We're bidding on a framework to supply inspection ROVs to a group of port and water authorities, and I need a ducted electric thruster for them. It has to give 135 N ahead, and run astern with a structure that takes the same load that way. The vehicle gives it 48 V DC, at most 550 W, and RS-485 commands, all down one 10 mm jacketed cable. It's rated IP68 to 300 m, in sea water from -2 to 30 °C, often silty. I want 1,000 hours at full thrust between overhauls.

It sits in a bay 170 mm square and 210 long, with the mounting plate as one wall. The plate is flat and drilled for four M5 screws, 37 mm apart along the thrust line and 28 across. Crews need to turn the unit to any angle to suit the cable, and shift it at least 10 mm along. Keep it under 2.5 kg without cable. People will yank it by the cable, so allow 150 N there, and 100 N sideways on the propeller when it hits something. A jammed propeller should cost us a cheap part, not a motor. Propeller and duct must come off on deck with hand tools, without opening the motor.

We'd make 400 a year for five years. These tenders go largely on price, so aim for 600 euros factory cost. We have lathes, mills, grinding, sheet metal, welding, printers and an electronics bench, and we can buy castings, forgings, mouldings, rubber, gears, plating and the usual catalogue parts.

# The design

**Getting 135 N out of 550 W**

I start with the propeller, because it sets everything else. With a duct whose jet is as wide as the propeller, 120 mm gives a jet of √(135 / (1025 × 0.0113)) = 3.4 m/s and an ideal power of 135 × 3.4 / 2 = 230 W. I assume 60% of that ideal, so about 380 W at the shaft, and 69% for motor and driver, so about 550 W from the supply. That is the whole allowance. A 100 mm propeller would need about 660 W. A 140 mm one would save power, but the duct adds 25 mm and the plate needs 5 mm of clearance, so it would fill the 170 mm bay with nothing to spare. So it is 120 mm.

With a thrust coefficient of 0.40, 135 N needs 40 rev/s, or 2,400 rpm, and 380 W is then 1.5 N m. A small geared motor could do that, but it adds gears, backlash on every reversal and cost. An outer-rotor motor with a 40 mm stator, 35 mm long, does it directly at a shear of 1.5 / (2 × 44 cm³) = 17 kPa. I expect 0.14 N m per ampere. At 11.5 A that is 1.6 N m, of which seals and oil take 0.1. The 2 N m peak needs 15 A in the windings, and the driver must keep it to lower speeds to stay within 550 W. Back EMF at speed is 0.14 × 251 = 35 V, which leaves room under 48 V.

**What 300 m does to the motor**

The sea stands at 30 bar. A dry pod's wall would bear it: 3 MPa × 29 / 2.8 = 31 MPa. The shaft is the trouble. A plain lip seal takes only a fraction of a bar, and 30 bar on a 10 mm shaft pushes it in with 236 N, more than the propeller does. A flooded, potted motor is cheaper still, but silt would run in a 0.5 mm magnet gap and in the bearings for 1,000 hours. I fill the pod with about 75 ml of transformer oil and let the sea press on it through a rolling rubber membrane in the tail.

The membrane sweeps about 1 ml per mm over 8 mm. Heating from 20 to 85 °C takes 3.8 ml; the other 4.2 cover cold water, pressure and weepage. A conical spring behind its acetal piston gives 17 to 36 N on 1,006 mm², so the oil stays 0.17 to 0.36 bar above the sea and any leak goes outward. Two ordinary 10 x 22 x 7 lip seals, good for about 0.5 bar, can then hold it, one against oil and one against silt. In silt they want a shaft of about 55 HRC; plain 316 is far softer, so it must get a hard coat under the lips. Two 1.5 mm breathers hold the grease between them at sea pressure.

**Thrust both ways, and knocks**

Ahead, the propeller pushes the shaft's rear shoulder onto an F8-16M thrust bearing in the motor's support. Astern, a 3 mm pin takes the pull to the rotor bell, and an F10-18M in the shell's nose backs the bell up. Two disc springs preload both with about 235 N, or 195 to 260 N if the stack is 0.25 mm off. That is above the 135 N of thrust, so neither goes slack and nothing needs shimming. The ahead bearing sees up to 260 + 135 = 395 N. For 1,000 hours, or 144 million turns, it needs a dynamic rating of 5.2 × 395 = 2.1 kN.

Radially, a wide 688 and a 6900 stand 63 mm apart, and the blades hang 45 mm beyond the second. A 100 N knock puts 3.4 N m on the shaft at the bell's pin hole: 71 MPa in a 10 mm shaft of 316. An 8 mm one would see 186 MPa against a yield of about 205. The propeller turns on a 2 mm pin that I expect to shear near 10 N m, before the shaft yields at about 17.

**Pieces, and how 400 a year are made**

Shell, end cover, tail cap, nose cone and cable boss are 316, turned from bar. Titanium would save mass I don't need and cost far more. Coated aluminium would be lighter, but it pits where the coat is scratched. The shaft is 316 too, ground. The bell is C45, since it carries the magnets' flux; a printed PA12 comb spaces its 14 magnets. The stator's support is 6061, turned, for heat flow to the cover.

The propeller is investment cast in 316. Milling three twisted blades from bar costs too much, and a plastic propeller would chip on stones. Its sections are alike on both faces for running astern.

The duct is moulded in PA6-GF30 with its four struts and collar; five years of 400 spread the mould over 2,000 ducts. The foil is up to about 10 mm thick, which would sink and void in one shot, so it is moulded round a turned ring of the same plastic that forms the 122 mm throat. The tip gap is about 1 mm. With three blades against four struts, the leading edges pass the struts one at a time.

Two milled 6061 bands clamp the pod, joined by a flush bar that keeps them 37 mm apart. Thrust tips the unit with 135 × 0.078 = 10.5 N m, or 285 N on each pair of M5 screws. A 150 N yank along the pod, with the cable turned away from the plate, adds 150 × 0.112 / 0.037 = 450 N. An M4 pinch screw at 2 N m pulls about 2.5 kN. If a tenth of that arrives as tension in the band, friction at 0.1 holds 157 N per band, against 143 N from thrust and yank together. That tenth is a guess, so the band's tension must be worked out, and the pinch screw enlarged if it is too low.

**Cable and electronics**

Only power and RS-485 reach the unit, so the driver is inside: a round 39 mm board, cooled by the oil and without hollow capacitors. The cable enters radially through a boss, where an O-ring seals the jacket and a crimped ferrule takes the pull. Each core ends on a solid pin in potting, so water can't creep along the strands. Leads run on to keyed plugs; the power plug has two contacts per pole, 17 A against 11.5 A at full power.

**Building and servicing it**

The cable entry goes into the end cover first. Bearing, stator and board are built on the support and plugged in while it still stands 30 mm off the cover. Shaft, bell, springs and thrust bearings stack on from the nose, then the shell screws over them. The compensator closes the tail, and oil goes in under vacuum through one of two ports. Bands, duct, nose cone and propeller follow. On deck, one M6 nut frees the propeller, and the nose cone, on a 24 mm deep socket, frees the duct. The seals stay pressed in the shell and the oil stays in.

**Check against the brief**

- 135 N ahead from 48 V and 550 W: to be tested in a tank. The estimate uses the whole 550 W; if thrust falls short, motor or blades must improve.
- Astern: met in bearings and pin, as the preload of at least 195 N exceeds 135 N and the 3 mm pin bears 6.3 kN; the thrust itself is to be tested, since the duct is shaped for ahead.
- IP68 to 300 m, -2 to 30 °C: compensator sized for it; pressure and heat to be tested.
- 1,000 hours: to be tested once the shaft has its hard coat, and the thrust bearing's rating confirmed.
- Bay: met, about 151 x 145 x 189.5 mm, or 204 long with the 15 mm of forward shift; the cable has 44 mm to bend in when it points at the plate, so it must be one that takes a radius of 39 mm.
- Plate: met, four M5 threads on 37 x 28, with over 5 mm under the duct.
- Any angle and 10 mm of shift: met, nearly 15 mm forward with both bands fully on the cylinder.
- Mass under 2.5 kg: estimated at 1.95 kg, nearer 2.2 when I add up the pieces; to be weighed.
- Cable pull of 150 N: 15 MPa on the ferrule's step; the crimp and the bands' grip are to be tested.
- Knock of 100 N: met on the shaft, at 71 MPa of 205; the blades are to be tested.
- Jam: to be tested. A stall gives only 2 N m and leaves the pin whole, so the driver must cut the current; the pin shears on a sudden stop.
- Deck service: met, with a 10 mm spanner and a 24 mm deep socket.
- 600 euros: not costed; quotes must come in before the bid. Catalogue seals and bearings, the moulded duct, the cast propeller and 316 instead of titanium serve it.

Weak spots: the aluminium bands sit on stainless in sea water, parted only by 25 µm of anodising and barrier paste, so they need inspection, and a plastic liner unless a long soak clears them. 316 itself can corrode under O-rings and bands; the same soak must show whether the pod needs super duplex. PA6 takes up water, so the tip gap must be measured again after soaking.

design.py (build123d, millimetres) builds the pieces and their assembly, and ends with product, the parts list, where each made piece names the folder of its shop programs. Its other words: bodies: what moves as one, the first standing still; joins: how the copies of a body hold; joints: a tree, each at 0 in the pose drawn; holds_by: the pair that keeps a setting, or hand, or load; flexible: thin and springy; stops: copies that meet at the end of a range; cables: drawn only; order: each copy with the way it comes from, and how far; show: about six seconds of the product at work; stands: false if it is held, hung or bolted down; mounted: what a wall, door or bench holds; part_of: the larger machine; in_place: wound, tied or threaded where it sits; carries: the load of its use; yearly: how many are made in a year; spec: the ratings, loads, sizes and flows of such a product; turn: leaves its place by turning; drives: what moves each axis. Part 1 of 2:

FILE: design.py
"""Ducted ROV thruster: 135 N, 300 m, oil-filled direct-drive outer-rotor motor, in its two-band clamp."""
from math import cos, hypot, pi, radians, sin, sqrt, tan, atan2

from build123d import *

# Round pieces are drawn about z, which points downstream; +x points toward the cable boss and the clamp's feet.
TILT = 22.5
EDGE, SEAM_CHAMFER = 0.3, 0.2  # broken edges
LEAD = 0.5  # lead-ins
PITCH = 1  # of all turned threads but the tail cap's
RELIEF, THREAD_LEAD = 1.5, 0.7  # width of their reliefs, and the chamfer at their start
GLUE = 0.04  # play of a bonded seat
JIG_POINT = 118  # of the drills that make the small holes in the stainless pieces

# Nozzle; its origin, on the inlet plane, is station 0
NOZZLE_D, NOZZLE_EXIT_D, NOZZLE_L, DRAFT = 145, 135.4, 75, 1
LIP_R, EXIT_BORE, EXIT_R = 1.2, 132, 0.6
LIP_APEX = (145.4, -1.6)  # where the outer cone and the bell mouth would meet
MOUTH = [(129, 6, "round", 16), (123, 18, "round", 40), (120, 28)]  # the bell mouth, which the throat cuts short
THROAT_D, THROAT_AT, THROAT_TO, THROAT_R = 122, 41, 57, 25
LINER_AT, LINER_END = 26, 66  # the throat is a turned ring, round which the nozzle is moulded in one piece
LINER_NOSE = [(127.6, LINER_AT), (129.4, 18), (132.6, 10), (136.6, 5)]  # it lies buried under the bell mouth
LINER_BACK = [(138.6, 5), (138.6, 17), (130.6, LINER_END)]
STRUTS, STRUT_CLOCK, STRUT_RAKE = 4, 8, 16
STRUT_CHORD, STRUT_T, STRUT_WEDGE, STRUT_EDGE, STRUT_BLEND = 15, 4, 4.5, 1.2, 1.5
STRUT_FOOT = (28, -10.8)  # radius and station of the leading edge on the collar
COLLAR_D, COLLAR_END_D, COLLAR_L = 55.4, 44.4, 16.5
COLLAR_WALL, COLLAR_PLAY, RIBS, RIB_T = 3, 0.2, 8, 4  # a rib stands behind each strut and under each peg
PEGS, COLLAR_PCD, PEG_D, PEG_L, PEG_HOLE_D, PEG_HOLE_L = 4, 36, 3.8, 4, 4, 4.5  # they clock the collar, which the nose cone clamps
DRAIN_D, DRAIN_W, DRAIN_DEPTH = 2, 2.6, 1  # the sea reaches the collar's pockets and the seals' breathers this way

# Shell; origin on its rear face
POD_D, SHELL_L, SHELL_BLEND_L, SHELL_BLEND_R = 58, 72.5, 8.5, 28.5
MOUTH_D, MOUTH_L, COVER_THREAD, SHELL_THREAD_TO = 54, 6.3, 52, 15
SHELL_BORE, SHELL_FLOOR, HUB_ROOM_D, HUB_ROOM_L = 52.4, 64, 22, 7.5
NOSE_D, NOSE_THREAD_L, NOSE_WEB, OIL_WAY_D, RING_ROOM_D = 27, 6.5, 2, 12, 18
SEAL_D, SEAL_W = 22, 7  # lip seals to DIN 3760, in one bore with the nose bearing
SEAL_GAP, BREATHER_D = 2, 1.5  # two drillings keep the grease between the seals at the sea's pressure

# End cover; origin on the seam with the shell
COVER_L, TAIL_R, TAIL_ARC_L = 24.5, 14, 13.5
SPIGOT_D, SPIGOT_L, SPIGOT_LAND = 53.94, 14, 5.8
RING_BORE, RING_CORD, GROOVE_D, GROOVE_AT, GROOVE_W = 50, 2, 50.8, 1.5, 2.65
COVER_BORE, SEAT_DEPTH, STOP_BORE, STOP_T = 40, 4.5, 30, 1  # the membrane stops on a ledge, short of the leads
BOSS_AT, SPOT_FACE, SPOT_D = 12, 26.5, 22
BOSS_PILOT_D, BOSS_PILOT_L, BOSS_RING_BORE, SMALL_CORD, GLAND_W, GLAND_DEPTH = 14.2, 2, 16, 1.5, 2, 1.2
PORT_AT, PLUG_SUNK = 3.5, 0.45
PORT_WAY, PLUG_L, TAP_LEAD, BALL_D, BALL_SQUEEZE = 1.5, 4, 1, 3.2, 0.4  # the plug stops where the full thread ends, and there presses a rubber ball onto the way

# Tail cap; origin on the seam with the end cover
CAP_L, CAP_GAP = 5, 0.1
CAP_THREAD, CAP_PITCH, CAP_RELIEF, CAP_BORE, CAP_FLOOR = 48, 0.75, 1.1, 39, 1.5
CAP_HOLES, CAP_PCD, SPANNER_D = 4, 33, 3  # for a pin spanner
BEAD_GROOVE_BORE, BEAD_GROOVE_D, BEAD_GROOVE_DEPTH = 40.6, 45.4, 1.6

# Compensator: a rolling membrane on a sprung guard, which sweeps 1 ml a mm.
# Of its 8 ml, 3.8 take the 75 ml of oil from 20 to 85 C, and 4.2 are reserve: 1.4 for water of -2 C at 30 bar, the rest for weepage.
MEMBRANE_T, FOLD_R, BEAD_W, BEAD_H = 0.8, 0.5, 1.4, 2.1  # the bead is squeezed by a quarter, and fills 83% of its groove
GUARD_D, GUARD_H, GUARD_WALL, GUARD_R, INLET_D, INLET_PLAY = 32.6, 3, 1.5, 0.8, 7, 0.4
STROKE, RESERVE = 8, 4.2
SPRING_D, SPRING_TIP_D, SPRING_WIRE, SPRING_FREE, SPRING_RATE = 28, 10.5, 1.5, 17, 2.4  # 10 to 2 long: the oil is 0.17 to 0.36 bar over the sea
SPRING_SEAT_D, SPRING_SEAT_DEPTH = 28.5, 0.5

# Cable boss; origin on the spot face
BOSS_D, BOSS_H, BOSS_R, CABLE_D, JACKET_BORE = 21.5, 7, 1.5, 10, 10.3
BOSS_THREAD, STEM_L, STEM_BORE, JACKET_L = 14, 8, 11, 13.5
JACKET_RING_AT, FERRULE_SEAT, FERRULE_D, FERRULE_BORE, FERRULE_L = 3.4, 2.4, 10.9, 9.6, 6  # the ferrule is crimped 0.2 deep into the jacket
BLOCK_D, BLOCK_L, BLOCK_PINS, BLOCK_PCD = 8, 8.5, 6, 4.8  # the resin stands out of the stem, round the pins
BLOCK_PIN_D, BLOCK_PIN_L, CUP_D, CUP_L = 1.8, 7, 1.3, 2

# Bearing support; origin on the rear face of its flange
SUPPORT_CLOCK = 90  # turns sockets and motor leads away from the cable entry
FLANGE_D, FLANGE_T, PILOT_D, PILOT_L = 50, 3, 39.97, 1.5
FLANGE_SCREWS, FLANGE_PCD, FLANGE_SCREW_L, FLANGE_HOLE_L = 3, 45, 8, 6.5
DOWEL_D, DOWEL_L, DOWEL_IN, DOWEL_ANGLE, DOWEL_HOLE = 2, 6, 4, 60, 2.2
POSTS, POST_PCD, POST_D, POST_H, BOARD_SCREW_L = 3, 32, 5, 3.2, 6
STATOR_SEAT, STATOR_SEAT_D, TUBE_D, TUBE_END, TUBE_FLAT = 7, 23, 19.96, 42.5, 9.4
BEARING_SEAT, BEARING_PRESS, SHOULDER_BORE, THRUST_SEAT = 2, 0.01, 13.5, 41
CLIP_GROOVE_D, CLIP_GROOVE_W = 16.8, 1.1  # to DIN 472; a circlip keeps the rear bearing in when the warm aluminium lets go of it
CLIP_T, CLIP_W, CLIP_GAP, CLIP_HOLE = 1, 2.1, 4.2, 1.3  # the inverted form, with no lugs over the inner ring
GUIDE_D, GUIDE_L = 8.3, 15  # runs clear of the shaft, and keeps the magnets off the stator until the shell is on
LEAD_SLOT_X, LEAD_SLOT_W, OIL_HOLE_D, OIL_HOLE_PCD = -15.5, 11, 5, 31

# Bearings as bore, outside and width; all are open, and run in the oil
JOURNAL_BORE, SHAFT_BORE = 8, 10  # of all that sits on the shaft's two diameters
REAR_BEARING, NOSE_BEARING = (JOURNAL_BORE, 16, 5), (SHAFT_BORE, SEAL_D, 6)  # 688 in its wide form W688, and 6900
AHEAD_BEARING, ASTERN_BEARING = (JOURNAL_BORE, 16, 5), (SHAFT_BORE, 18, 5.5)  # thrust bearings F8-16M and F10-18M
THRUST_PLAY, THRUST_BALL, THRUST_BALLS = 0.25, 2.381, 10
# Two disc springs, DIN 2093 C, 1.15 high when free, preload both thrust bearings with 235 N. A stack that is 0.25 off leaves 195 to 260 N, more than the thrust.
DISC_SPRINGS, DISC_SPRING_D, DISC_SPRING_BORE, DISC_SPRING_T, DISC_SPRING_H = 2, 20, 10.2, 0.5, 0.75

# Motor; the bell's origin is on the inner face of its disc
SLOTS, STATOR_D, STATOR_BORE, STACK = 12, 40, 20, 35
YOKE_D, TOOTH_W, TIP_T, SLOT_MOUTH, END_TURN = 25, 3, 1.2, 1.8, 3
POLES, AIR_GAP, MAGNET_ARC, MAGNET_GLUE = 14, 0.5, 21, 0.12
COMB_D, COMB_BORE, COMB_T, COMB_L, COMB_TOOTH = 45.7, 42, 1.5, 30, 1.5
BELL_D, BELL_BORE, BELL_STEP_D, BELL_STEP, BELL_DEPTH, DISC_T = 50, 46, 43, 2.5, 39.5, 3
BELL_HUB_D, BELL_HUB_L, BELL_HOLES, BELL_PCD, BELL_HOLE_D = 16.5, 6.5, 6, 31, 7
# The propeller hangs 45 downstream of the nose bearing: the shaft's first bending mode in water is 220 Hz, against a blade rate of 120 Hz.
SHAFT_D, SHAFT_L, SHAFT_THREAD, SHAFT_PROUD, SHOULDER_D, SHAFT_TAPER_L = 9.99, 138, 6, 0.5, 9.2, 1.5
JOURNAL_D, JOURNAL_RELIEF_D, JOURNAL_RELIEF = 7.99, 7.6, 0.8
ROTOR_PIN_D, DRIVE_PIN_D, PIN_L = 3, 2, 16  # in a jam the drive pin shears at about 10 N m; the shaft bears 17

# Nose cone; origin on its base
CONE_D, CONE_END_D, CONE_L, CONE_GAP = 43, 26, 17.5, 0.5
CONE_FOOT_D, CONE_MOUTH_D, CONE_MOUTH_L, CONE_BORE = 41, 29, 5.5, 17  # it comes off over the drive pin
CONE_HEX, CONE_HEX_L = 24, 4  # for a deep socket

# Propeller; origin on the hub's upstream face
PROP_D, PROP_PITCH, BLADES = 120, 120, 3
HUB_D, HUB_L, HUB_GAP, BLADE_AT, BLADE_EDGE, TIP_R, ROOT_R = 24, 35, 1, 19, 1.2, 7, 2
BLADE_ROOT, BLADE_TIP, BLADE_EDGE_R = (8, 5.4), 29, 130  # outline seen along the shaft
BLADE_ROWS = [(7, 5.4, 4.4), (16, 12, 3.2), (26, 18.4, 2.5), (36, 23.8, 2.1), (46, 28, 1.8), (54, 30.4, 1.6), (62, 32, 1.5)]  # distance out, half width, thickness
PIN_SLOT_W, PIN_SLOT_L, PIN_SLOT_DEPTH = 2.2, 20, 4  # the pin lies in the middle of its depth, and carries torque only
WEB_T, WEB_BORE, UNREAMED = 4, 6.1, 0.6  # the nut clamps this web on the shaft's shoulder
WASHER_T = 1.6  # ISO 7089 M6

# Clamp
BAND_D, BAND_W, BAND_PITCH, BAND_FROM_SEAM = 63, 11.5, 37, 6.5
FOOT_X, FOOT_HALF, FOOT_T, FOOT_HOLES = 78, 19, 4, 28  # four M5 holes, 37 x 28, for the vehicle's frame
LEG_TOP, LEG_WAIST, LEG_BLEND = (18, 22.8), (62, 18.4), 25
WINDOW_X, WINDOW_L, WINDOW_W, WINDOW_R, BAND_BORE, SLIT = 52, 24, 26, 5, 58.08, 2.5
PINCH_X, PINCH_SEAT, PINCH_SINK_D = 34, 17, 9
BAR_W, BAR_T, BAR_PLAY, BAR_SINK_D, BAR_SINK = 12, 4.5, 0.3, 7, 3.1
FOOT_HOLE_L, PINCH_L, PINCH_HOLE_L, BAR_SCREW_L, BAR_HOLE_L = 10, 25, 29, 8, 8.5

# Driver board; origin in the middle of the side that faces the motor, x and y as on the board
BOARD_D, BOARD_T, BOARD_FLAT, BOARD_HOLE = 39, 1.6, -16.3, 2.2
MOTOR_SOCKET_AT, POWER_SOCKET_AT, DATA_SOCKET_AT = (-6.5, 0), (7, 0), (11.5, 9.5)
FIT_PITCH, FIT_HOLE, FIT_PEG_X, FIT_W, FIT_H, FIT_FLOOR, FIT_MATED = 3, 1.02, 2.44, 7.4, 9.9, 3.6, 17.6  # Micro-Fit 3.0
GH_PITCH, GH_L, GH_W, GH_H, GH_FLOOR, GH_MATED = 1.25, 5.75, 4.25, 4.05, 1.5, 7.3  # JST GH
CORE_D, PAIR_D, LOOP_H, LOOP_R, LOOP_ANGLE = 1.5, 0.9, 4.5, 5.5, 40  # wires, how far they rise above the plugs, and the loop of their slack

# ISO 4762 screws: head, head height, socket, clearance hole, tap drill
CAP_SCREW = {2: (3.8, 2, 1.5, 2.2, 1.6), 2.5: (4.5, 2.5, 2, 2.9, 2.05), 3: (5.5, 3, 2.5, 3.4, 2.5), 4: (7, 4, 3, 4.5, 3.3)}

# Stations along the axis
COLLAR_AT = -12.5
SEAM = COLLAR_AT - SHELL_L
TAIL_SEAM = SEAM - COVER_L
MEMBRANE_AT = TAIL_SEAM + SEAT_DEPTH
CAP_FLOOR_AT = TAIL_SEAM - CAP_L + CAP_FLOOR
SPRING_AT = CAP_FLOOR_AT - SPRING_SEAT_DEPTH
GUARD_AT = CAP_FLOOR_AT + GUARD_H + STROKE - RESERVE
STOP_AT = GUARD_AT + MEMBRANE_T + RESERVE
SUPPORT_AT = SEAM + SPIGOT_L
BOARD_AT = SUPPORT_AT - PILOT_L - POST_H
STATOR_AT = SUPPORT_AT + STATOR_SEAT
REAR_BEARING_AT = SUPPORT_AT + BEARING_SEAT
CLIP_AT = REAR_BEARING_AT - CLIP_GROOVE_W
INNER_THRUST_AT = SUPPORT_AT + THRUST_SEAT
BELL_AT = INNER_THRUST_AT + AHEAD_BEARING[2]
HUB_END_AT = BELL_AT + DISC_T + BELL_HUB_L
OUTER_THRUST_AT = HUB_END_AT + DISC_SPRINGS * DISC_SPRING_H + ASTERN_BEARING[2]
NOSE_BEARING_AT = OUTER_THRUST_AT + NOSE_WEB
SHAFT_AT = REAR_BEARING_AT - SHAFT_PROUD
SEALS_AT = NOSE_BEARING_AT + NOSE_BEARING[2] + SEAL_W + SEAL_GAP / 2
NOSE_END = SEALS_AT + SEAL_GAP / 2 + SEAL_W
CONE_AT = COLLAR_AT + COLLAR_L
PROP_AT = CONE_AT + CONE_L + HUB_GAP
ROTOR_PIN_AT = BELL_AT + DISC_T + BELL_HUB_L / 2
DRIVE_PIN_AT = PROP_AT + PIN_SLOT_DEPTH / 2
SHOULDER_AT = PROP_AT + HUB_L - WEB_T
BANDS_AT = [SEAM + BAND_FROM_SEAM + k * BAND_PITCH for k in range(2)]

# The shoulder of the tail is one arc over end cover and tail cap
TAIL_SEAM_D, CAP_D, TAIL_FACE_D = (POD_D - 2 * TAIL_R + 2 * sqrt(TAIL_R**2 - (TAIL_ARC_L - run)**2) for run in (CAP_L, CAP_L - CAP_GAP, 0))
COVER_STRAIGHT = COVER_L + CAP_L - TAIL_ARC_L
CONE_FLOOR = NOSE_END + CONE_GAP - CONE_AT
SPRING_L = GUARD_AT - GUARD_WALL - SPRING_AT
JACKET_RING_D = CABLE_D + 2 * GLAND_DEPTH
JACKET_AT, BLOCK_PIN_AT, BLOCK_END = BOSS_H - JACKET_L, -STEM_L - BLOCK_PIN_L, -STEM_L - BLOCK_L
PORT_THREAD_L, BALL_AT = PLUG_SUNK + PLUG_L + TAP_LEAD, PLUG_SUNK + PLUG_L - BALL_SQUEEZE + BALL_D / 2
UP = (Align.CENTER, Align.CENTER, Align.MIN)
DOWN = (Align.CENTER, Align.CENTER, Align.MAX)


def half_section(*corners):
    """Sketch for a revolve about z. A corner is (diameter, z), (diameter, z, "chamfer", size) or (diameter, z, "round", radius); a number between two corners is the radius of an arc."""
    with BuildSketch(Plane.XZ) as sketch:
        with BuildLine():
            last, radius = corners[0], None
            for corner in (*corners[1:], corners[0]):
                if not isinstance(corner, tuple):
                    radius = corner
                    continue
                ends = (last[0] / 2, last[1]), (corner[0] / 2, corner[1])
                RadiusArc(*ends, radius) if radius else Line(*ends)
                last, radius = corner, None
        make_face()
        for d, z, kind, size in (c for c in corners if isinstance(c, tuple) and len(c) == 4):
            vertex = sketch.vertices().sort_by_distance((d / 2, z, 0))[0]
            chamfer(vertex, size) if kind == "chamfer" else fillet(vertex, size)
    return sketch.sketch


def ring_section(bore, outside, length, edge):
    return half_section(*[(d, z, "chamfer", edge) for d, z in ((bore, 0), (outside, 0), (outside, length), (bore, length))])


def drill_point(d, angle):
    return d / 2 / tan(radians(angle / 2))


def blind_hole(d, depth, drill, angle=140):
    """Down from z = 0; it ends in the drill's point."""
    with BuildPart() as hole:
        revolve(half_section((0, 0), (d, 0), (d, -depth), *([(drill, -depth)] if drill < d else []), (0, -depth - drill_point(drill, angle))), Axis.Z)
    return hole.part


def around(pcd, count, start=0):
    return [(pcd / 2 * cos(radians(a)), pcd / 2 * sin(radians(a))) for a in (start + k * 360 / count for k in range(count))]


PEG_XY = around(COLLAR_PCD, PEGS, STRUT_CLOCK + 360 / RIBS)
FLANGE_HOLES, COVER_HOLES = (around(FLANGE_PCD, FLANGE_SCREWS, clock) for clock in (0, SUPPORT_CLOCK))
DOWEL_XY, COVER_DOWEL_XY = (around(FLANGE_PCD, 1, DOWEL_ANGLE + clock)[0] for clock in (0, SUPPORT_CLOCK))
BLOCK_XY = around(BLOCK_PCD, BLOCK_PINS, 30)
PORT_L = BALL_AT + BALL_D / 2 / sin(radians(JIG_POINT / 2)) - drill_point(CAP_SCREW[4][4], JIG_POINT)  # the ball sits in the drill's cone
POST_XY = around(POST_PCD, POSTS)
OIL_HOLES = [around(OIL_HOLE_PCD, 1, a)[0] for a in (-60, 60)]


def throat(z):
    """Diameter and station on the throat, which opens downstream by the draft."""
    return THROAT_D + 2 * (z - THROAT_AT) * tan(radians(DRAFT)), z


def strut_middle(d):
    """Diameter and station on the line halfway along the struts' chord."""
    return d, STRUT_FOOT[1] + STRUT_CHORD / 2 + (d / 2 - STRUT_FOOT[0]) * tan(radians(STRUT_RAKE))


def diffuser(z):
    """Diameter and station on the cone that opens from the throat to the exit."""
    start = throat(THROAT_TO)[0]
    return start + (EXIT_BORE - start) * (z - THROAT_TO) / (NOZZLE_L - THROAT_TO), z


def strut(d_from, d_to, ahead=0, behind=0):
    """A raked strut; ahead or behind carries its full thickness on in place of that wedge."""
    nose = [(STRUT_T / 2, -ahead)] if ahead else [(STRUT_EDGE / 2, 0), (STRUT_T / 2, STRUT_WEDGE)]
    tail = [(STRUT_T / 2, STRUT_CHORD + behind)] if behind else [(STRUT_T / 2, STRUT_CHORD - STRUT_WEDGE), (STRUT_EDGE / 2, STRUT_CHORD)]
    with BuildPart() as bar:
        with BuildSketch(Plane(origin=(d_from / 2, 0, strut_middle(d_from)[1] - STRUT_CHORD / 2), x_dir=(0, 1, 0), z_dir=(1, 0, 0))):
            Polygon(*nose, *tail, *[(-y, z) for y, z in (nose + tail)[::-1]], align=None)
        extrude(amount=(d_to - d_from) / 2 / cos(radians(STRUT_RAKE)), dir=(1, 0, tan(radians(STRUT_RAKE))))
    return bar.part


def strut_collar():
    taper, end, rise = (COLLAR_D - COLLAR_END_D) / COLLAR_L, COLLAR_AT + COLLAR_L, 2 * tan(radians(DRAFT))
    bore, floor = NOSE_D + COLLAR_PLAY, end - COLLAR_WALL
    with BuildPart() as collar:
        revolve(half_section((0, COLLAR_AT - 12), (COLLAR_D + 12 * taper, COLLAR_AT - 12), (COLLAR_END_D - 4 * taper, end + 4), (0, end + 4)), Axis.Z)
        with PolarLocations(0, STRUTS, STRUT_CLOCK):
            add(strut(COLLAR_PCD, 72, ahead=6))
        fillet([edge for wire in collar.faces().filter_by(GeomType.CONE).sort_by(SortBy.AREA)[-1].inner_wires() for edge in wire.edges()], STRUT_BLEND)
        heel = strut_middle(COLLAR_D + 0.4)  # the struts' roots stand on low heels, so that the mould draws past the collar's rim
        revolve(half_section((0, -30), (80, -30), strut_middle(80), heel, (COLLAR_D, COLLAR_AT), (bore, COLLAR_AT), (bore + rise * COLLAR_L, end),
                             (COLLAR_END_D + 0.6, end), (COLLAR_END_D + 0.6, end + 5), (0, end + 5)), Axis.Z, mode=Mode.SUBTRACT)
        with BuildPart(mode=Mode.SUBTRACT):  # cored out between the ribs
            revolve(half_section((bore + 2 * COLLAR_WALL, COLLAR_AT), (COLLAR_D - 2 * COLLAR_WALL, COLLAR_AT), (COLLAR_END_D + (taper - 2) * COLLAR_WALL, floor, "round", 1),
                                 (bore + 2 * COLLAR_WALL + rise * COLLAR_L, floor, "round", 1)), Axis.Z)
            with BuildSketch(Plane.YZ), Locations((0, end)):
                Trapezoid(RIB_T + rise * COLLAR_L, COLLAR_L, 90 - DRAFT, rotation=180, align=(Align.CENTER, Align.MIN))
            rib = extrude(amount=COLLAR_D / 2, mode=Mode.PRIVATE)
            with PolarLocations(0, RIBS, STRUT_CLOCK):
                add(rib, mode=Mode.SUBTRACT)
        with Locations(*[(x, y, COLLAR_AT) for x, y in PEG_XY]):
            Cone(PEG_D / 2 - EDGE, PEG_D / 2, PEG_L, align=DOWN)
        with Locations((0, 0, end)), PolarLocations(COLLAR_PCD / 2, RIBS, STRUT_CLOCK + 180 / RIBS):
            Hole(DRAIN_D / 2, 2 * COLLAR_WALL)
        with Locations((0, 0, end)), PolarLocations(CONE_D / 2, RIBS, STRUT_CLOCK + 180 / RIBS):
            Box(CONE_D / 4, DRAIN_W, DRAIN_DEPTH, align=(Align.MAX, Align.CENTER, Align.MAX), mode=Mode.SUBTRACT)
    return collar.part


def make_nozzle():
    """Foil, struts and collar in one piece. It shuts the liner in at both ends and all round its back."""
    beyond = (2 * LIP_APEX[0] - MOUTH[0][0], 2 * LIP_APEX[1] - MOUTH[0][1])
    with BuildPart() as nozzle:
        revolve(half_section(beyond, (beyond[0], NOZZLE_L), (MOUTH[-1][0], NOZZLE_L), *MOUTH[::-1]), Axis.Z)
        with PolarLocations(0, STRUTS, STRUT_CLOCK):
            add(strut(108, NOZZLE_D, behind=12))  # the tips run out in low heels toward the throat
        fillet(nozzle.edges(Select.NEW).filter_by(lambda e: hypot(e.center().X, e.center().Y) > MOUTH[-1][0] / 2), STRUT_BLEND)
        revolve(half_section(strut_middle(100), throat(strut_middle(THROAT_D)[1]), throat(LINER_AT), *LINER_NOSE, *LINER_BACK, diffuser(LINER_END), (EXIT_BORE, NOZZLE_L), (100, NOZZLE_L)),
                Axis.Z, mode=Mode.SUBTRACT)
        with PolarLocations(0, STRUTS, STRUT_CLOCK):
            add(strut(COLLAR_D - 2.5, THROAT_D + 2))
        revolve(half_section((LIP_APEX[0], -20), LIP_APEX, (NOZZLE_EXIT_D, NOZZLE_L), (170, NOZZLE_L), (170, -20)), Axis.Z, mode=Mode.SUBTRACT)
        fillet(nozzle.edges().group_by(Axis.Z)[-1], EXIT_R)
        fillet(nozzle.edges().filter_by(GeomType.CIRCLE).sort_by(SortBy.RADIUS)[-1], LIP_R)
        add(strut_collar())
    return nozzle.part


def make_nozzle_liner():
    with BuildPart() as liner:
        revolve(half_section(throat(LINER_AT), *LINER_NOSE, *LINER_BACK, diffuser(LINER_END), (*throat(THROAT_TO), "round", THROAT_R)), Axis.Z)
    return liner.part


def make_shell():
    end, room, thrust_floor, seat = NOSE_END - SEAM, SHELL_FLOOR + HUB_ROOM_L, OUTER_THRUST_AT - SEAM, NOSE_BEARING_AT - SEAM
    thrust_room = ASTERN_BEARING[1] + THRUST_PLAY
    with BuildPart() as shell:
        revolve(half_section(
            (MOUTH_D, 0, "chamfer", LEAD), (POD_D, 0, "chamfer", SEAM_CHAMFER), (POD_D, SHELL_L - SHELL_BLEND_L), -SHELL_BLEND_R, (COLLAR_D, SHELL_L),
            (NOSE_D, SHELL_L), (NOSE_D, end, "chamfer", THREAD_LEAD), (SEAL_D, end, "chamfer", LEAD), (SEAL_D, seat), (RING_ROOM_D, seat), (RING_ROOM_D, seat - LEAD), (OIL_WAY_D, seat - LEAD),
            (OIL_WAY_D, thrust_floor), (thrust_room, thrust_floor), (thrust_room, room + drill_point(HUB_ROOM_D - thrust_room, JIG_POINT)), (HUB_ROOM_D, room),
            (HUB_ROOM_D, SHELL_FLOOR), (SHELL_BORE, SHELL_FLOOR, "round", 0.8), (SHELL_BORE, SHELL_THREAD_TO + 1), (COVER_THREAD, SHELL_THREAD_TO),
            (COVER_THREAD, MOUTH_L + 1), (MOUTH_D, MOUTH_L)), Axis.Z)
        with Locations(*[(x, y, SHELL_L) for x, y in PEG_XY]):
            add(blind_hole(PEG_HOLE_D, PEG_HOLE_L, PEG_HOLE_D, JIG_POINT), mode=Mode.SUBTRACT)
        with Locations(Location((0, 0, SEALS_AT - SEAM), (90, 0, 0))):
            Hole(BREATHER_D / 2)
    return shell.part


def make_end_cover():
    seat, stop, neck = MEMBRANE_AT - SEAM, STOP_AT - SEAM, COVER_THREAD - 1.6
    with BuildPart() as cover:
        revolve(half_section(
            (TAIL_SEAM_D, -COVER_L, "chamfer", SEAM_CHAMFER), -TAIL_R, (POD_D, -COVER_STRAIGHT), (POD_D, 0, "chamfer", SEAM_CHAMFER),
            (SPIGOT_D, 0), (SPIGOT_D, GROOVE_AT), (GROOVE_D, GROOVE_AT), (GROOVE_D, GROOVE_AT + GROOVE_W), (SPIGOT_D, GROOVE_AT + GROOVE_W), (SPIGOT_D, SPIGOT_LAND, "chamfer", LEAD),
            (neck, SPIGOT_LAND), (neck, SPIGOT_LAND + RELIEF), (COVER_THREAD, SPIGOT_LAND + RELIEF), (COVER_THREAD, SPIGOT_L, "chamfer", THREAD_LEAD),
            (COVER_BORE, SPIGOT_L, "chamfer", EDGE), (COVER_BORE, stop + STOP_T), (STOP_BORE, stop + STOP_T, "chamfer", EDGE), (STOP_BORE, stop, "chamfer", EDGE),
            (CAP_BORE, stop), (CAP_BORE, seat, "chamfer", EDGE),
            (CAP_THREAD + 0.3, seat), (CAP_THREAD + 0.3, seat - CAP_RELIEF), (CAP_THREAD, seat - CAP_RELIEF), (CAP_THREAD, -COVER_L)), Axis.Z)
        with Locations(*[(x, y, SPIGOT_L) for x, y in COVER_HOLES]):
            add(blind_hole(2.5, FLANGE_HOLE_L, CAP_SCREW[2.5][4], JIG_POINT), mode=Mode.SUBTRACT)
        with Locations((*COVER_DOWEL_XY, SPIGOT_L)):
            add(blind_hole(DOWEL_D, DOWEL_IN + 0.5, DOWEL_D, JIG_POINT), mode=Mode.SUBTRACT)
        # cable port: spot face, O-ring groove and M14 x 1, through which the plugs pass on their leads
        with Locations(Location((SPOT_FACE, 0, -BOSS_AT), (0, 90, 0))):
            Cylinder(SPOT_D / 2, 5, align=UP, mode=Mode.SUBTRACT)
            Cylinder(BOSS_RING_BORE / 2 + GLAND_W, GLAND_DEPTH, align=DOWN, mode=Mode.SUBTRACT)
            Cylinder(BOSS_RING_BORE / 2, GLAND_DEPTH, align=DOWN)
            Cylinder(BOSS_PILOT_D / 2, BOSS_PILOT_L, align=DOWN, mode=Mode.SUBTRACT)
            Cylinder(BOSS_THREAD / 2, SPOT_FACE, align=DOWN, mode=Mode.SUBTRACT)
        # oil fill and vent ports, M4
        with Locations(*[Location((0, side * POD_D / 2, -PORT_AT), (-90 * side, 0, 0)) for side in (-1, 1)]):
            Cylinder(2, PORT_THREAD_L, align=DOWN, mode=Mode.SUBTRACT)
            add(blind_hole(CAP_SCREW[4][4], PORT_L, CAP_SCREW[4][4], JIG_POINT), mode=Mode.SUBTRACT)
            Cylinder(PORT_WAY / 2, 12, align=DOWN, mode=Mode.SUBTRACT)
    return cover.part


def make_tail_cap():
    """Its end stops on the cover's seat, so the groove's depth alone sets the bead's squeeze. Membrane, guard and spring turn with it as it is screwed in."""
    floor, neck, inlet = CAP_FLOOR - CAP_L, CAP_THREAD - 1.2, INLET_D + INLET_PLAY
    lip, groove, recess = SEAT_DEPTH - MEMBRANE_T, SEAT_DEPTH - BEAD_GROOVE_DEPTH, floor - SPRING_SEAT_DEPTH
    with BuildPart() as cap:
        revolve(half_section(
            (inlet, -CAP_L), (TAIL_FACE_D, -CAP_L), -TAIL_R, (CAP_D, -CAP_GAP), (neck, -CAP_GAP), (neck, CAP_RELIEF - CAP_GAP), (CAP_THREAD, CAP_RELIEF - CAP_GAP), (CAP_THREAD, SEAT_DEPTH, "chamfer", LEAD),
            (BEAD_GROOVE_D, SEAT_DEPTH), (BEAD_GROOVE_D, groove), (BEAD_GROOVE_BORE, groove), (BEAD_GROOVE_BORE, lip), (CAP_BORE, lip, "round", FOLD_R), (CAP_BORE, floor, "round", 1),
            (SPRING_SEAT_D, floor), (SPRING_SEAT_D, recess), (inlet, recess, "chamfer", EDGE)), Axis.Z)
        with Locations(*around(CAP_PCD, CAP_HOLES, 45)):
            Hole(SPANNER_D / 2)
    return cap.part


def make_membrane():
    """Origin on the seat. The dish lies over the guard and rolls in the cap's bore; the bead fits its groove one way round only."""
    t, top, gap = MEMBRANE_T, GUARD_AT - MEMBRANE_AT, (CAP_BORE - GUARD_D) / 2
    fold = -t - FOLD_R - RESERVE / 2 - gap / 2
    bead_bore, bead_d = ((BEAD_GROOVE_BORE + BEAD_GROOVE_D) / 2 + side * BEAD_W for side in (-1, 1))
    inner, outer, tip = ("round", 0.7), ("round", 0.7 + t), ("round", 0.6)
    with BuildPart() as membrane:
        revolve(half_section(
            (0, top + t), (GUARD_D + 2 * t, top + t, "round", GUARD_R + t), (GUARD_D + 2 * t, fold + t, *inner), (CAP_BORE - 2 * t, fold + t, *inner), (CAP_BORE - 2 * t, 0, "round", FOLD_R + t),
            (bead_d, 0), (bead_d, -BEAD_H, *tip), (bead_bore, -BEAD_H, *tip), (bead_bore, -t), (CAP_BORE, -t, "round", FOLD_R),
            (CAP_BORE, fold, *outer), (GUARD_D, fold, *outer), (GUARD_D, top, "round", GUARD_R), (0, top)), Axis.Z)
    return membrane.part


def make_membrane_guard():
    """The membrane's piston; origin on the face that bears on it. The tube centres the spring, shows the oil's level by its depth in the cap's inlet, and takes the M3 filling screw."""
    bore, tube = GUARD_D - 2 * GUARD_WALL, GUARD_H + CAP_FLOOR
    with BuildPart() as guard:
        revolve(half_section((0, 0), (GUARD_D, 0, "round", GUARD_R), (GUARD_D, -GUARD_H, "chamfer", EDGE), (bore, -GUARD_H), (bore, -GUARD_WALL),
                             (INLET_D, -GUARD_WALL), (INLET_D, -tube, "chamfer", LEAD), (0, -tube)), Axis.Z)
        Hole(1.5)  # M3
    return guard.part


def make_membrane_spring():
    with BuildPart() as spring:
        revolve(half_section((SPRING_D - 2 * SPRING_WIRE, 0), (SPRING_D, 0), (SPRING_D, SPRING_WIRE), (SPRING_TIP_D, SPRING_L),
                             (SPRING_TIP_D - 2 * SPRING_WIRE, SPRING_L), (SPRING_TIP_D - 2 * SPRING_WIRE, SPRING_L - SPRING_WIRE)), Axis.Z)
    return spring.part


def make_cable_boss():
    """From the sea inward: an O-ring on the jacket, the step that takes the ferrule's pull, and the room for the resin."""
    ring_end = JACKET_RING_AT + GLAND_W
    with BuildPart() as boss:
        revolve(half_section(
            (STEM_BORE, -STEM_L, "chamfer", SEAM_CHAMFER), (BOSS_THREAD, -STEM_L, "chamfer", THREAD_LEAD), (BOSS_THREAD, 0), (BOSS_D, 0), (BOSS_D, BOSS_H, "round", BOSS_R),
            (JACKET_BORE, BOSS_H, "chamfer", LEAD), (JACKET_BORE, ring_end), (JACKET_RING_D, ring_end), (JACKET_RING_D, JACKET_RING_AT), (JACKET_BORE, JACKET_RING_AT),
            (JACKET_BORE, FERRULE_SEAT), (STEM_BORE, FERRULE_SEAT)), Axis.Z)
    return boss.part


def make_cable_ferrule():
    with BuildPart() as ferrule:
        Cylinder(FERRULE_D / 2, FERRULE_L, align=DOWN)
        Hole(FERRULE_BORE / 2)
    return ferrule.part


def make_block_pin():
    """Solid between its two solder cups: the cable's core ends in one, and a lead to the board starts in the other."""
    with BuildPart() as pin:
        revolve(half_section((0, CUP_L), (CUP_D, CUP_L), (CUP_D, 0), (BLOCK_PIN_D, 0), (BLOCK_PIN_D, BLOCK_PIN_L), (CUP_D, BLOCK_PIN_L), (CUP_D, BLOCK_PIN_L - CUP_L), (0, BLOCK_PIN_L - CUP_L)), Axis.Z)
    return pin.part


def make_potting():
    """Poured into the stem and a small cup on its end; it bonds to the bare pins, so that neither oil nor water passes along a core. In the boss's coordinates."""
    ferrule_end = FERRULE_SEAT - FERRULE_L
    with BuildPart() as potting:
        revolve(half_section((0, BLOCK_END), (BLOCK_D, BLOCK_END, "chamfer", EDGE), (BLOCK_D, -STEM_L), (STEM_BORE - GLUE, -STEM_L), (STEM_BORE - GLUE, ferrule_end),
                             (CABLE_D, ferrule_end), (CABLE_D, JACKET_AT), (0, JACKET_AT)), Axis.Z)
        with Locations(*[(x, y, BLOCK_PIN_AT) for x, y in BLOCK_XY]):
            Cylinder((BLOCK_PIN_D + GLUE) / 2, BLOCK_PIN_L, align=UP, mode=Mode.SUBTRACT)
            Hole((CORE_D + GLUE) / 2)  # where the wires lie, up to each end of the pin
    return potting.part


def make_bearing_support():
    seat_d, shoulder, room = REAR_BEARING[1] - BEARING_PRESS, BEARING_SEAT + REAR_BEARING[2], AHEAD_BEARING[1] + THRUST_PLAY
    groove = CLIP_AT - SUPPORT_AT
    with BuildPart() as support:
        revolve(half_section(
            (seat_d, -PILOT_L, "chamfer", LEAD), (PILOT_D, -PILOT_L, "chamfer", EDGE), (PILOT_D, 0), (FLANGE_D, 0, "chamfer", EDGE), (FLANGE_D, FLANGE_T, "chamfer", EDGE),
            (STATOR_SEAT_D, FLANGE_T, "round", 1), (STATOR_SEAT_D, STATOR_SEAT), (TUBE_D, STATOR_SEAT), (TUBE_D, TUBE_END, "chamfer", LEAD),
            (room, TUBE_END, "chamfer", EDGE), (room, THRUST_SEAT), (GUIDE_D, THRUST_SEAT, "chamfer", EDGE), (GUIDE_D, THRUST_SEAT - GUIDE_L),
            (SHOULDER_BORE, THRUST_SEAT - GUIDE_L), (SHOULDER_BORE, shoulder), (seat_d, shoulder),
            (seat_d, BEARING_SEAT), (CLIP_GROOVE_D, BEARING_SEAT), (CLIP_GROOVE_D, groove), (seat_d, groove)), Axis.Z)
        with Locations(*[(x, y, -PILOT_L) for x, y in POST_XY]):
            Cylinder(POST_D / 2, POST_H, align=DOWN)
            Hole(1)  # M2
        with Locations(*FLANGE_HOLES):
            Hole(CAP_SCREW[2.5][3] / 2)
        with Locations(DOWEL_XY):
            Hole(DOWEL_HOLE / 2)
        with Locations(*OIL_HOLES):
            Hole(OIL_HOLE_D / 2)
        with BuildSketch():  # way for the motor leads
            with Locations((LEAD_SLOT_X, 0)):
                RectangleRounded(20, LEAD_SLOT_W, 2.5, align=(Align.MAX, Align.CENTER))
        extrude(amount=FLANGE_T, both=True, mode=Mode.SUBTRACT)
        with Locations((TUBE_FLAT, 0, STATOR_SEAT)):  # the flat clocks the stator
            Box(3, TUBE_D, TUBE_END, align=(Align.MIN, Align.CENTER, Align.MIN), mode=Mode.SUBTRACT)
    return support.part


def make_stator_core():
    with BuildPart() as core:
        with BuildSketch():
            Circle(STATOR_D / 2)
            Circle(STATOR_D / 2 - TIP_T, mode=Mode.SUBTRACT)
            with PolarLocations(STATOR_D / 2 - TIP_T / 2, SLOTS, 180 / SLOTS):
                Rectangle(2 * TIP_T, SLOT_MOUTH, mode=Mode.SUBTRACT)
            with PolarLocations(0, SLOTS):
                Rectangle(STATOR_D / 2 - TIP_T / 2, TOOTH_W, align=(Align.MIN, Align.CENTER))
            Circle(YOKE_D / 2)
            with BuildSketch(mode=Mode.SUBTRACT):
                Circle(STATOR_BORE / 2)
                with Locations((TUBE_FLAT + GLUE, 0)):
                    Rectangle(3, STATOR_BORE, align=(Align.MIN, Align.CENTER), mode=Mode.SUBTRACT)
        extrude(amount=STACK)
    return core.part


def make_stator_winding():
    with BuildPart() as coil:
        for x, turn in ((YOKE_D / 2 + 0.3, END_TURN - 1), (STATOR_D / 2 - TIP_T - 0.8, END_TURN)):
            with BuildSketch(Plane.YZ.offset(x)), Locations((0, STACK / 2)):
                RectangleRounded(2 * x * tan(pi / SLOTS) - 0.4, STACK + 2 * turn, turn)
        loft()
        Box(STATOR_D, TOOTH_W, STACK, align=UP, mode=Mode.SUBTRACT)
    with BuildPart() as winding:
        with PolarLocations(0, SLOTS):
            add(coil.part)
        revolve(half_section((32, -END_TURN - 0.2), (37.6, -END_TURN - 0.2), (37.6, -1.5), (32, -1.5)), Axis.Z)  # the links between the coils
    return winding.part


def make_rotor_bell():
    hub_end = DISC_T + BELL_HUB_L
    with BuildPart() as bell:
        revolve(half_section(
            (SHAFT_BORE, 0, "chamfer", EDGE), (BELL_STEP_D, 0, "round", 0.8), (BELL_STEP_D, -BELL_STEP), (BELL_BORE, -BELL_STEP), (BELL_BORE, -BELL_DEPTH, "chamfer", EDGE),
            (BELL_D, -BELL_DEPTH, "chamfer", EDGE), (BELL_D, DISC_T, "chamfer", LEAD), (BELL_HUB_D, DISC_T, "round", 0.8), (BELL_HUB_D, hub_end, "chamfer", EDGE),
            (SHAFT_BORE, hub_end)), Axis.Z)
        with Locations(*around(BELL_PCD, BELL_HOLES, 30)):
            Hole(BELL_HOLE_D / 2)  # oil flows through the disc
        with Locations(Location((0, 0, ROTOR_PIN_AT - BELL_AT), (0, 90, 0))):
            Hole(ROTOR_PIN_D / 2)
    return bell.part


def make_magnet():
    inner, outer = STATOR_D + 2 * AIR_GAP, BELL_BORE - MAGNET_GLUE
    with BuildPart() as magnet:
        revolve(half_section((inner, 0), (outer, 0), (outer, STACK), (inner, STACK)), Axis.Z, MAGNET_ARC)
    return magnet.part


def make_magnet_comb():
    """Lies on the bell's step; its teeth stand between the magnets and space them evenly."""
    with BuildPart() as comb:
        Cylinder(COMB_D / 2, COMB_T, align=DOWN)
        with PolarLocations(0, POLES, (MAGNET_ARC + 360 / POLES) / 2):
            Box(COMB_D, COMB_TOOTH, COMB_T + COMB_L, align=(Align.MIN, Align.CENTER, Align.MAX))
        Cylinder(COMB_D / 2, COMB_T + COMB_L, align=DOWN, mode=Mode.INTERSECT)
        Hole(COMB_BORE / 2)
    return comb.part


def make_shaft():
    """The rear shoulder bears on the ahead thrust bearing. The seals slide on over a fitting sleeve, which covers thread, front shoulder and pin hole."""
    journal, step, neck = BELL_AT - SHAFT_AT, SHOULDER_AT - SHAFT_AT, SHAFT_THREAD - 1.4
    with BuildPart() as shaft:
        revolve(half_section((0, 0), (JOURNAL_D, 0, "chamfer", LEAD), (JOURNAL_D, journal - JOURNAL_RELIEF), (JOURNAL_RELIEF_D, journal - JOURNAL_RELIEF), (JOURNAL_RELIEF_D, journal),
                             (SHAFT_D, journal), (SHAFT_D, step - SHAFT_TAPER_L), (SHOULDER_D, step), (neck, step), (neck, step + 2),
                             (SHAFT_THREAD, step + 2), (SHAFT_THREAD, SHAFT_L, "chamfer", THREAD_LEAD), (0, SHAFT_L)), Axis.Z)
        for station, d in ((ROTOR_PIN_AT, ROTOR_PIN_D), (DRIVE_PIN_AT, DRIVE_PIN_D)):
            with Locations(Location((0, 0, station - SHAFT_AT), (0, 90, 0))):
                Hole(d / 2)
    return shaft.part


def make_nose_cone():
    """The nut that clamps the collar on the shell's shoulder; it also keeps the seals in and lines off the shaft."""
    with BuildPart() as cone:
        revolve(half_section(
            (CONE_MOUTH_D, 0, "chamfer", EDGE), (CONE_FOOT_D, 0), (CONE_FOOT_D, CONE_GAP), (CONE_D, CONE_GAP), (CONE_D, CONE_GAP + LEAD), (CONE_END_D, CONE_L), (CONE_BORE, CONE_L), (CONE_BORE, CONE_FLOOR),
            (NOSE_D + 0.3, CONE_FLOOR), (NOSE_D + 0.3, CONE_FLOOR - RELIEF), (NOSE_D, CONE_FLOOR - RELIEF), (NOSE_D, CONE_MOUTH_L), (CONE_MOUTH_D, CONE_MOUTH_L - 2 * LEAD)), Axis.Z)
        with BuildSketch(Plane.XY.offset(CONE_L)):
            Circle(CONE_D / 2)
            RegularPolygon(CONE_HEX / 2, 6, major_radius=False, mode=Mode.SUBTRACT)
        extrude(amount=-CONE_HEX_L, mode=Mode.SUBTRACT)
    return cone.part


def pitch_line(x, y):
    """Height of a blade's middle surface, a right-hand helicoid."""
    return BLADE_AT + PROP_PITCH * atan2(y, x) / (2 * pi)


def blade_section(x, half, thick):
    """A lens-shaped section, alike on both sides for equal thrust ahead and astern."""
    faces = [[], []]
    for k in range(9):
        s = k / 4 - 1
        y = s * half
        height = (BLADE_EDGE + (thick - BLADE_EDGE) * (1 - s * s)) * hypot(1, PROP_PITCH / (2 * pi * hypot(x, y)))
        for face, side in zip(faces, (-1, 1)):
            face.append((y, pitch_line(x, y) + side * height / 2))
    with BuildSketch(Plane.YZ.offset(x)) as section:
        with BuildLine():
            for face in faces:
                Spline(*face)
            Line(faces[0][0], faces[1][0])
            Line(faces[0][-1], faces[1][-1])
        make_face()
    return section.sketch


def blade_outline():
    """Wide tips, as ducted propellers have them."""
    root, tip = BLADE_ROOT, (sqrt(PROP_D**2 / 4 - BLADE_TIP**2), BLADE_TIP)
    with BuildSketch() as outline:
        with BuildLine():
            for side in (-1, 1):
                RadiusArc((root[0], side * root[1]), (tip[0], side * tip[1]), side * BLADE_EDGE_R)
            ThreePointArc((tip[0], -tip[1]), (PROP_D / 2, 0), tip)
            Line((root[0], -root[1]), root)
        make_face()
        fillet(outline.vertices().group_by(Axis.X)[-1], TIP_R)
    return outline.sketch


def propeller_casting():
    with BuildPart() as blade:
        loft([blade_section(*row) for row in BLADE_ROWS])
        extrude(blade_outline(), HUB_L, dir=(0, 0, 1), mode=Mode.INTERSECT)
    with BuildPart() as casting:
        Cylinder(HUB_D / 2, HUB_L, align=UP, rotation=(0, 0, 180))
        with PolarLocations(0, BLADES):
            add(blade.part)
        fillet([edge for wire in casting.faces().filter_by(GeomType.CYLINDER).sort_by(SortBy.AREA)[-1].inner_wires() for edge in wire.edges()], ROOT_R)
    return casting.part


def pin_slot(more=0):
    with BuildSketch() as slot:
        SlotOverall(PIN_SLOT_L + 2 * more, PIN_SLOT_W + 2 * more)
    return slot.sketch


def make_propeller():
    web, bore = HUB_L - WEB_T, SHAFT_BORE
    with BuildPart() as propeller:
        add(propeller_casting())
        revolve(half_section((0, 0), (bore + 2 * LEAD, 0), (bore, LEAD), (bore, web - UNREAMED), (bore - 0.2, web - UNREAMED), (bore - 0.2, web),
                             (WEB_BORE, web), (WEB_BORE, HUB_L), (0, HUB_L)), Axis.Z, mode=Mode.SUBTRACT)
        extrude(pin_slot(), PIN_SLOT_DEPTH, mode=Mode.SUBTRACT)
        extrude(pin_slot(LEAD), LEAD, taper=45, mode=Mode.SUBTRACT)  # leads the drive pin in
    return propeller.part


def band_outline():
    with BuildSketch() as outline:
        with BuildLine():
            leg = Line(LEG_TOP, LEG_WAIST)
            flare = TangentArc(LEG_WAIST, (FOOT_X - FOOT_T, FOOT_HALF), tangent=leg % 1)
            Polyline(flare @ 1, (FOOT_X, FOOT_HALF), (FOOT_X, 0))
            Line(LEG_TOP, (LEG_TOP[0], 0))
            mirror(about=Plane.XZ)
        make_face()
        Circle(BAND_D / 2)
        fillet(outline.vertices().filter_by_position(Axis.X, LEG_TOP[0], BAND_D / 2 - 1), LEG_BLEND)
    return outline.sketch

def make_clamp_band():
    """The window leaves two springy legs, which the pinch screw draws together across the slit, whether or not the foot is bolted down."""
    with BuildPart() as band:
        extrude(band_outline(), BAND_W / 2, dir=(0, 0, 1), both=True)
        with BuildSketch(), Locations((WINDOW_X, 0)):
            RectangleRounded(WINDOW_L, WINDOW_W, WINDOW_R)
        extrude(amount=BAND_W, both=True, mode=Mode.SUBTRACT)
        Hole(BAND_BORE / 2)
        chamfer(band.edges().filter_by(GeomType.CIRCLE).filter_by(lambda e: abs(e.radius - BAND_BORE / 2) < 0.01), EDGE)
        with Locations((POD_D / 2 - 1, 0)):
            Box(WINDOW_X - POD_D / 2, SLIT, BAND_W, align=(Align.MIN, Align.CENTER, Align.CENTER), mode=Mode.SUBTRACT)
        with Locations(Location((PINCH_X, -PINCH_SEAT, 0), (90, 0, 0))):
            Cylinder(PINCH_SINK_D / 2, 10, align=UP, mode=Mode.SUBTRACT)
            Cylinder(CAP_SCREW[4][3] / 2, PINCH_SEAT, align=DOWN, mode=Mode.SUBTRACT)
            add(blind_hole(4, PINCH_HOLE_L, CAP_SCREW[4][4]), mode=Mode.SUBTRACT)  # M4
        with Locations((FOOT_X, 0)):
            Box(2 * BAR_T, BAR_W + BAR_PLAY, BAND_W, mode=Mode.SUBTRACT)
        with Locations(*[Location((FOOT_X, side * FOOT_HOLES / 2, 0), (0, 90, 0)) for side in (-1, 1)]):
            add(blind_hole(5, FOOT_HOLE_L, 4.2), mode=Mode.SUBTRACT)  # M5
        with Locations(Location((FOOT_X - BAR_T, 0, 0), (0, 90, 0))):
            add(blind_hole(3, BAR_HOLE_L, CAP_SCREW[3][4]), mode=Mode.SUBTRACT)  # M3
    return band.part


def make_link_bar():
    with BuildPart() as bar:
        Box(BAND_PITCH + BAND_W, BAR_W, BAR_T, align=DOWN)
        with GridLocations(BAND_PITCH, 0, 2, 1):
            CounterBoreHole(CAP_SCREW[3][3] / 2, BAR_SINK_D / 2, BAR_SINK)
    return bar.part


def contacts(columns):
    """Where a two-row Micro-Fit has its contacts; the rows run along y."""
    return [(row * FIT_PITCH / 2, (k - (columns - 1) / 2) * FIT_PITCH) for row in (-1, 1) for k in range(columns)]


def pegs(columns):
    return [(FIT_PEG_X, side * (columns + 1) / 2 * FIT_PITCH) for side in (-1, 1)]


def make_driver_board():
    with BuildPart() as board:
        with BuildSketch():
            Circle(BOARD_D / 2)
            with Locations((BOARD_FLAT, 0)):  # the motor leads pass here
                Rectangle(10, BOARD_D, align=(Align.MAX, Align.CENTER), mode=Mode.SUBTRACT)
        extrude(amount=BOARD_T)
        with Locations(*POST_XY):
            Hole(BOARD_HOLE / 2)
        with Locations(MOTOR_SOCKET_AT), Locations(*contacts(3), *pegs(3)):
            Hole(FIT_HOLE / 2)
        with Locations(POWER_SOCKET_AT), Locations(*contacts(2), *pegs(2)):
            Hole(FIT_HOLE / 2)
    return board.part


def plug_nose(columns, play):
    with BuildSketch(Plane.XY.offset(FIT_FLOOR)) as nose:
        Rectangle(2 * FIT_PITCH - 0.4 + play, columns * FIT_PITCH - 0.4 + play)
        chamfer(nose.vertices().group_by(Axis.X)[0], 0.8)  # the key
    return nose.sketch


def micro_fit_socket(columns):
    with BuildPart() as socket:
        Box(FIT_W, columns * FIT_PITCH + 0.65, FIT_H, align=UP)
        with Locations((FIT_W / 2, 0)):
            Box(FIT_W - 3, columns * FIT_PITCH + 4.2, 2, align=(Align.MAX, Align.CENTER, Align.MIN))
        with Locations(*pegs(columns)):
            Cylinder(0.45, BOARD_T + 1, align=DOWN)
        extrude(plug_nose(columns, 0.1), FIT_H, mode=Mode.SUBTRACT)
        with Locations((FIT_W / 2, 0, FIT_H - 2)):
            Box(2.4, 3, 1.4)  # the catch
        with Locations(*contacts(columns)):
            Box(0.64, 0.64, BOARD_T + 1.5, align=DOWN)
    return socket.part


def micro_fit_plug(columns):
    with BuildPart() as plug:
        extrude(plug_nose(columns, 0), FIT_H - FIT_FLOOR)
        with Locations((0, 0, FIT_H)):
            Box(6.85, columns * FIT_PITCH + 0.85, FIT_MATED - FIT_H, align=UP)
        with BuildSketch(Plane.XZ):  # the latch
            x = FIT_W / 2
            Polygon((x - 1, FIT_H + 3), (x + 1.3, FIT_H + 3), (x + 1.3, FIT_H - 2.7), (x + 0.7, FIT_H - 2.7), (x + 1.5, FIT_H - 4.2), (x + 2.2, FIT_H - 4.2),
                    (x + 2.2, FIT_MATED - 1), (x + 1.3, FIT_MATED - 1), (x + 1.3, FIT_H + 4), (x - 1, FIT_H + 4), align=None)
        extrude(amount=1.7, both=True)
        with Locations(*[(x, y, FIT_MATED) for x, y in contacts(columns)]):
            Hole(1, 2)
    return plug.part


def make_motor_socket():
    return micro_fit_socket(3)


def make_motor_plug():
    return micro_fit_plug(3)


def make_power_socket():
    return micro_fit_socket(2)


def make_power_plug():
    return micro_fit_plug(2)


def make_data_socket():
    with BuildPart() as socket:
        Box(GH_W, GH_L, GH_H, align=UP)
        with Locations((0.4, 0, GH_FLOOR)):
            Box(GH_W - 1.7, GH_L - 1.9, GH_H, align=UP, mode=Mode.SUBTRACT)
        with Locations((-GH_W / 2, 0, GH_FLOOR)):  # room for the latch
            Box(1.7, 2.4, GH_H, align=UP, mode=Mode.SUBTRACT)
        with Locations((0.85 - GH_W / 2, 0, GH_H - 0.8)):
            Box(0.8, 1.6, 0.6)  # the catch
    return socket.part


def make_data_plug():
    with BuildPart() as plug:
        with Locations((0.4, 0, GH_FLOOR)):
            Box(GH_W - 1.8, GH_L - 2, GH_MATED - GH_FLOOR, align=UP)
        with Locations((0.4, 0, GH_H)):
            Box(GH_W - 0.8, GH_L - 2, GH_MATED - GH_H, align=UP)
        with BuildSketch(Plane.XZ):  # the latch
            x = -GH_W / 2
            Polygon((x + 1, GH_H + 1.4), (x + 1, GH_H + 2), (x + 0.4, GH_H + 2), (x + 0.4, GH_MATED), (x, GH_MATED), (x, GH_H - 2.2), (x + 0.3, GH_H - 2.2),
                    (x + 0.8, GH_H - 1.15), (x + 0.4, GH_H - 1.15), (x + 0.4, GH_H + 1.4), align=None)
        extrude(amount=1, both=True)
        with Locations(*[(0, side * GH_PITCH / 2, GH_MATED) for side in (-1, 1)]):
            Hole(0.5, 1)
    return plug.part


def inner_ring(bore, outside, width):
    with BuildPart() as ring:
        revolve(ring_section(bore, bore + 0.32 * (outside - bore), width, 0.2), Axis.Z)
    return ring.part


def outer_ring(bore, outside, width):
    inside, face = bore + 0.32 * (outside - bore) + 0.1, bore + 0.72 * (outside - bore)
    with BuildPart() as ring:
        revolve(half_section((inside, EDGE), (face, EDGE), (face, 0), (outside, 0, "chamfer", 0.2), (outside, width, "chamfer", 0.2), (face, width), (face, width - EDGE), (inside, width - EDGE)), Axis.Z)
    return ring.part


def make_bearing_inner_ring():
    return inner_ring(*REAR_BEARING)


def make_bearing_outer_ring():
    return outer_ring(*REAR_BEARING)


def make_bearing_circlip():
    middle, reach = (CLIP_GROOVE_D - CLIP_W) / 2, CLIP_GAP / 2 + CLIP_HOLE
    with BuildPart() as clip:
        with BuildSketch():
            Circle(CLIP_GROOVE_D / 2)
            Circle(CLIP_GROOVE_D / 2 - CLIP_W, mode=Mode.SUBTRACT)
            Rectangle(CLIP_GAP, CLIP_GROOVE_D, align=(Align.CENTER, Align.MAX), mode=Mode.SUBTRACT)
            with Locations(*[(side * reach, -sqrt(middle**2 - reach**2)) for side in (-1, 1)]):
                Circle(CLIP_HOLE / 2, mode=Mode.SUBTRACT)  # for the pliers
        extrude(amount=CLIP_T)
    return clip.part


def make_nose_bearing_inner_ring():
    return inner_ring(*NOSE_BEARING)


def make_nose_bearing_outer_ring():
    return outer_ring(*NOSE_BEARING)


def thrust_washer(bore, outside, width, wider=0, smaller=0):
    with BuildPart() as washer:
        revolve(ring_section(bore + wider, outside - smaller, (width - 0.7 * THRUST_BALL) / 2, 0.2), Axis.Z)
        with Locations((0, 0, width / 2 + 0.02 * THRUST_BALL - 0.02)):
            Torus((bore + outside) / 4, 0.52 * THRUST_BALL, mode=Mode.SUBTRACT)
    return washer.part


def thrust_balls(bore, outside):
    track = (bore + outside) / 4
    with BuildPart() as balls:
        Cylinder(track + 0.7 * THRUST_BALL, 0.35 * THRUST_BALL)
        Hole(track - 0.7 * THRUST_BALL)
        with PolarLocations(track, THRUST_BALLS):
            Sphere(THRUST_BALL / 2)
    return balls.part


def make_thrust_housing_washer():
    return thrust_washer(*AHEAD_BEARING, wider=0.3)


def make_thrust_shaft_washer():
    return thrust_washer(*AHEAD_BEARING, smaller=0.2)


def make_thrust_balls():
    return thrust_balls(*AHEAD_BEARING[:2])


def make_astern_housing_washer():
    return thrust_washer(*ASTERN_BEARING, wider=0.3)


def make_astern_shaft_washer():
    return thrust_washer(*ASTERN_BEARING, smaller=0.2)


def make_astern_balls():
    return thrust_balls(*ASTERN_BEARING[:2])


def make_shaft_seal():
    """The back lies on z = 0; the open side with the garter spring faces +z."""
    room = SEAL_D - SHAFT_BORE
    case = [(0.93, 0), (1, 0.1), (1, 0.9), (0.93, 1), (0.76, 1), (0.72, 0.95), (0.72, 0.28)]
    lip = [(0.3, 0.28), (0.25, 0.42), (0.3, 0.56), (0.41, 0.62), (0.41, 0.7), (0.3, 0.76), (0.36, 0.8), (0.36, 0.88), (0.3, 0.95), (0.23, 0.95), (-0.03, 0.72), (0.205, 0.28), (0.22, 0)]
    with BuildPart() as seal:
        revolve(half_section(*[(SHAFT_BORE + a * room, b * SEAL_W) for a, b in case + lip]), Axis.Z)
    return seal.part


def make_disc_spring():
    """As it is loaded; the outer edge stands on z = 0."""
    with BuildPart() as disc:
        revolve(half_section((DISC_SPRING_D - 1, 0), (DISC_SPRING_D, 0), (DISC_SPRING_D, DISC_SPRING_T),
                             (DISC_SPRING_BORE + 1, DISC_SPRING_H), (DISC_SPRING_BORE, DISC_SPRING_H), (DISC_SPRING_BORE, DISC_SPRING_H - DISC_SPRING_T)), Axis.Z)
    return disc.part


def o_ring(middle_d, cord):
    with BuildPart() as ring:
        Torus(middle_d / 2, cord / 2)
    return ring.part


def make_cover_o_ring():
    return o_ring((GROOVE_D + MOUTH_D) / 2, RING_CORD)


def make_boss_o_ring():
    return o_ring(BOSS_RING_BORE + SMALL_CORD, SMALL_CORD)


def make_jacket_o_ring():
    return o_ring(CABLE_D + SMALL_CORD, SMALL_CORD)


def make_port_ball():
    with BuildPart() as ball:
        Sphere(BALL_D / 2)
    return ball.part


def cap_screw(d, length):
    head, height, socket = CAP_SCREW[d][:3]
    with BuildPart() as screw:
        revolve(half_section((0, -length), (d, -length, "chamfer", 0.12 * d), (d, 0), (head, 0), (head, height, "chamfer", 0.1 * d), (0, height)), Axis.Z)
        with BuildSketch(Plane.XY.offset(height)):
            RegularPolygon(socket / 2, 6, major_radius=False)
        extrude(amount=-0.55 * height, mode=Mode.SUBTRACT)
    return screw.part


def make_board_screw():
    return cap_screw(2, BOARD_SCREW_L)


def make_flange_screw():
    return cap_screw(2.5, FLANGE_SCREW_L)


def make_bar_screw():
    return cap_screw(3, BAR_SCREW_L)
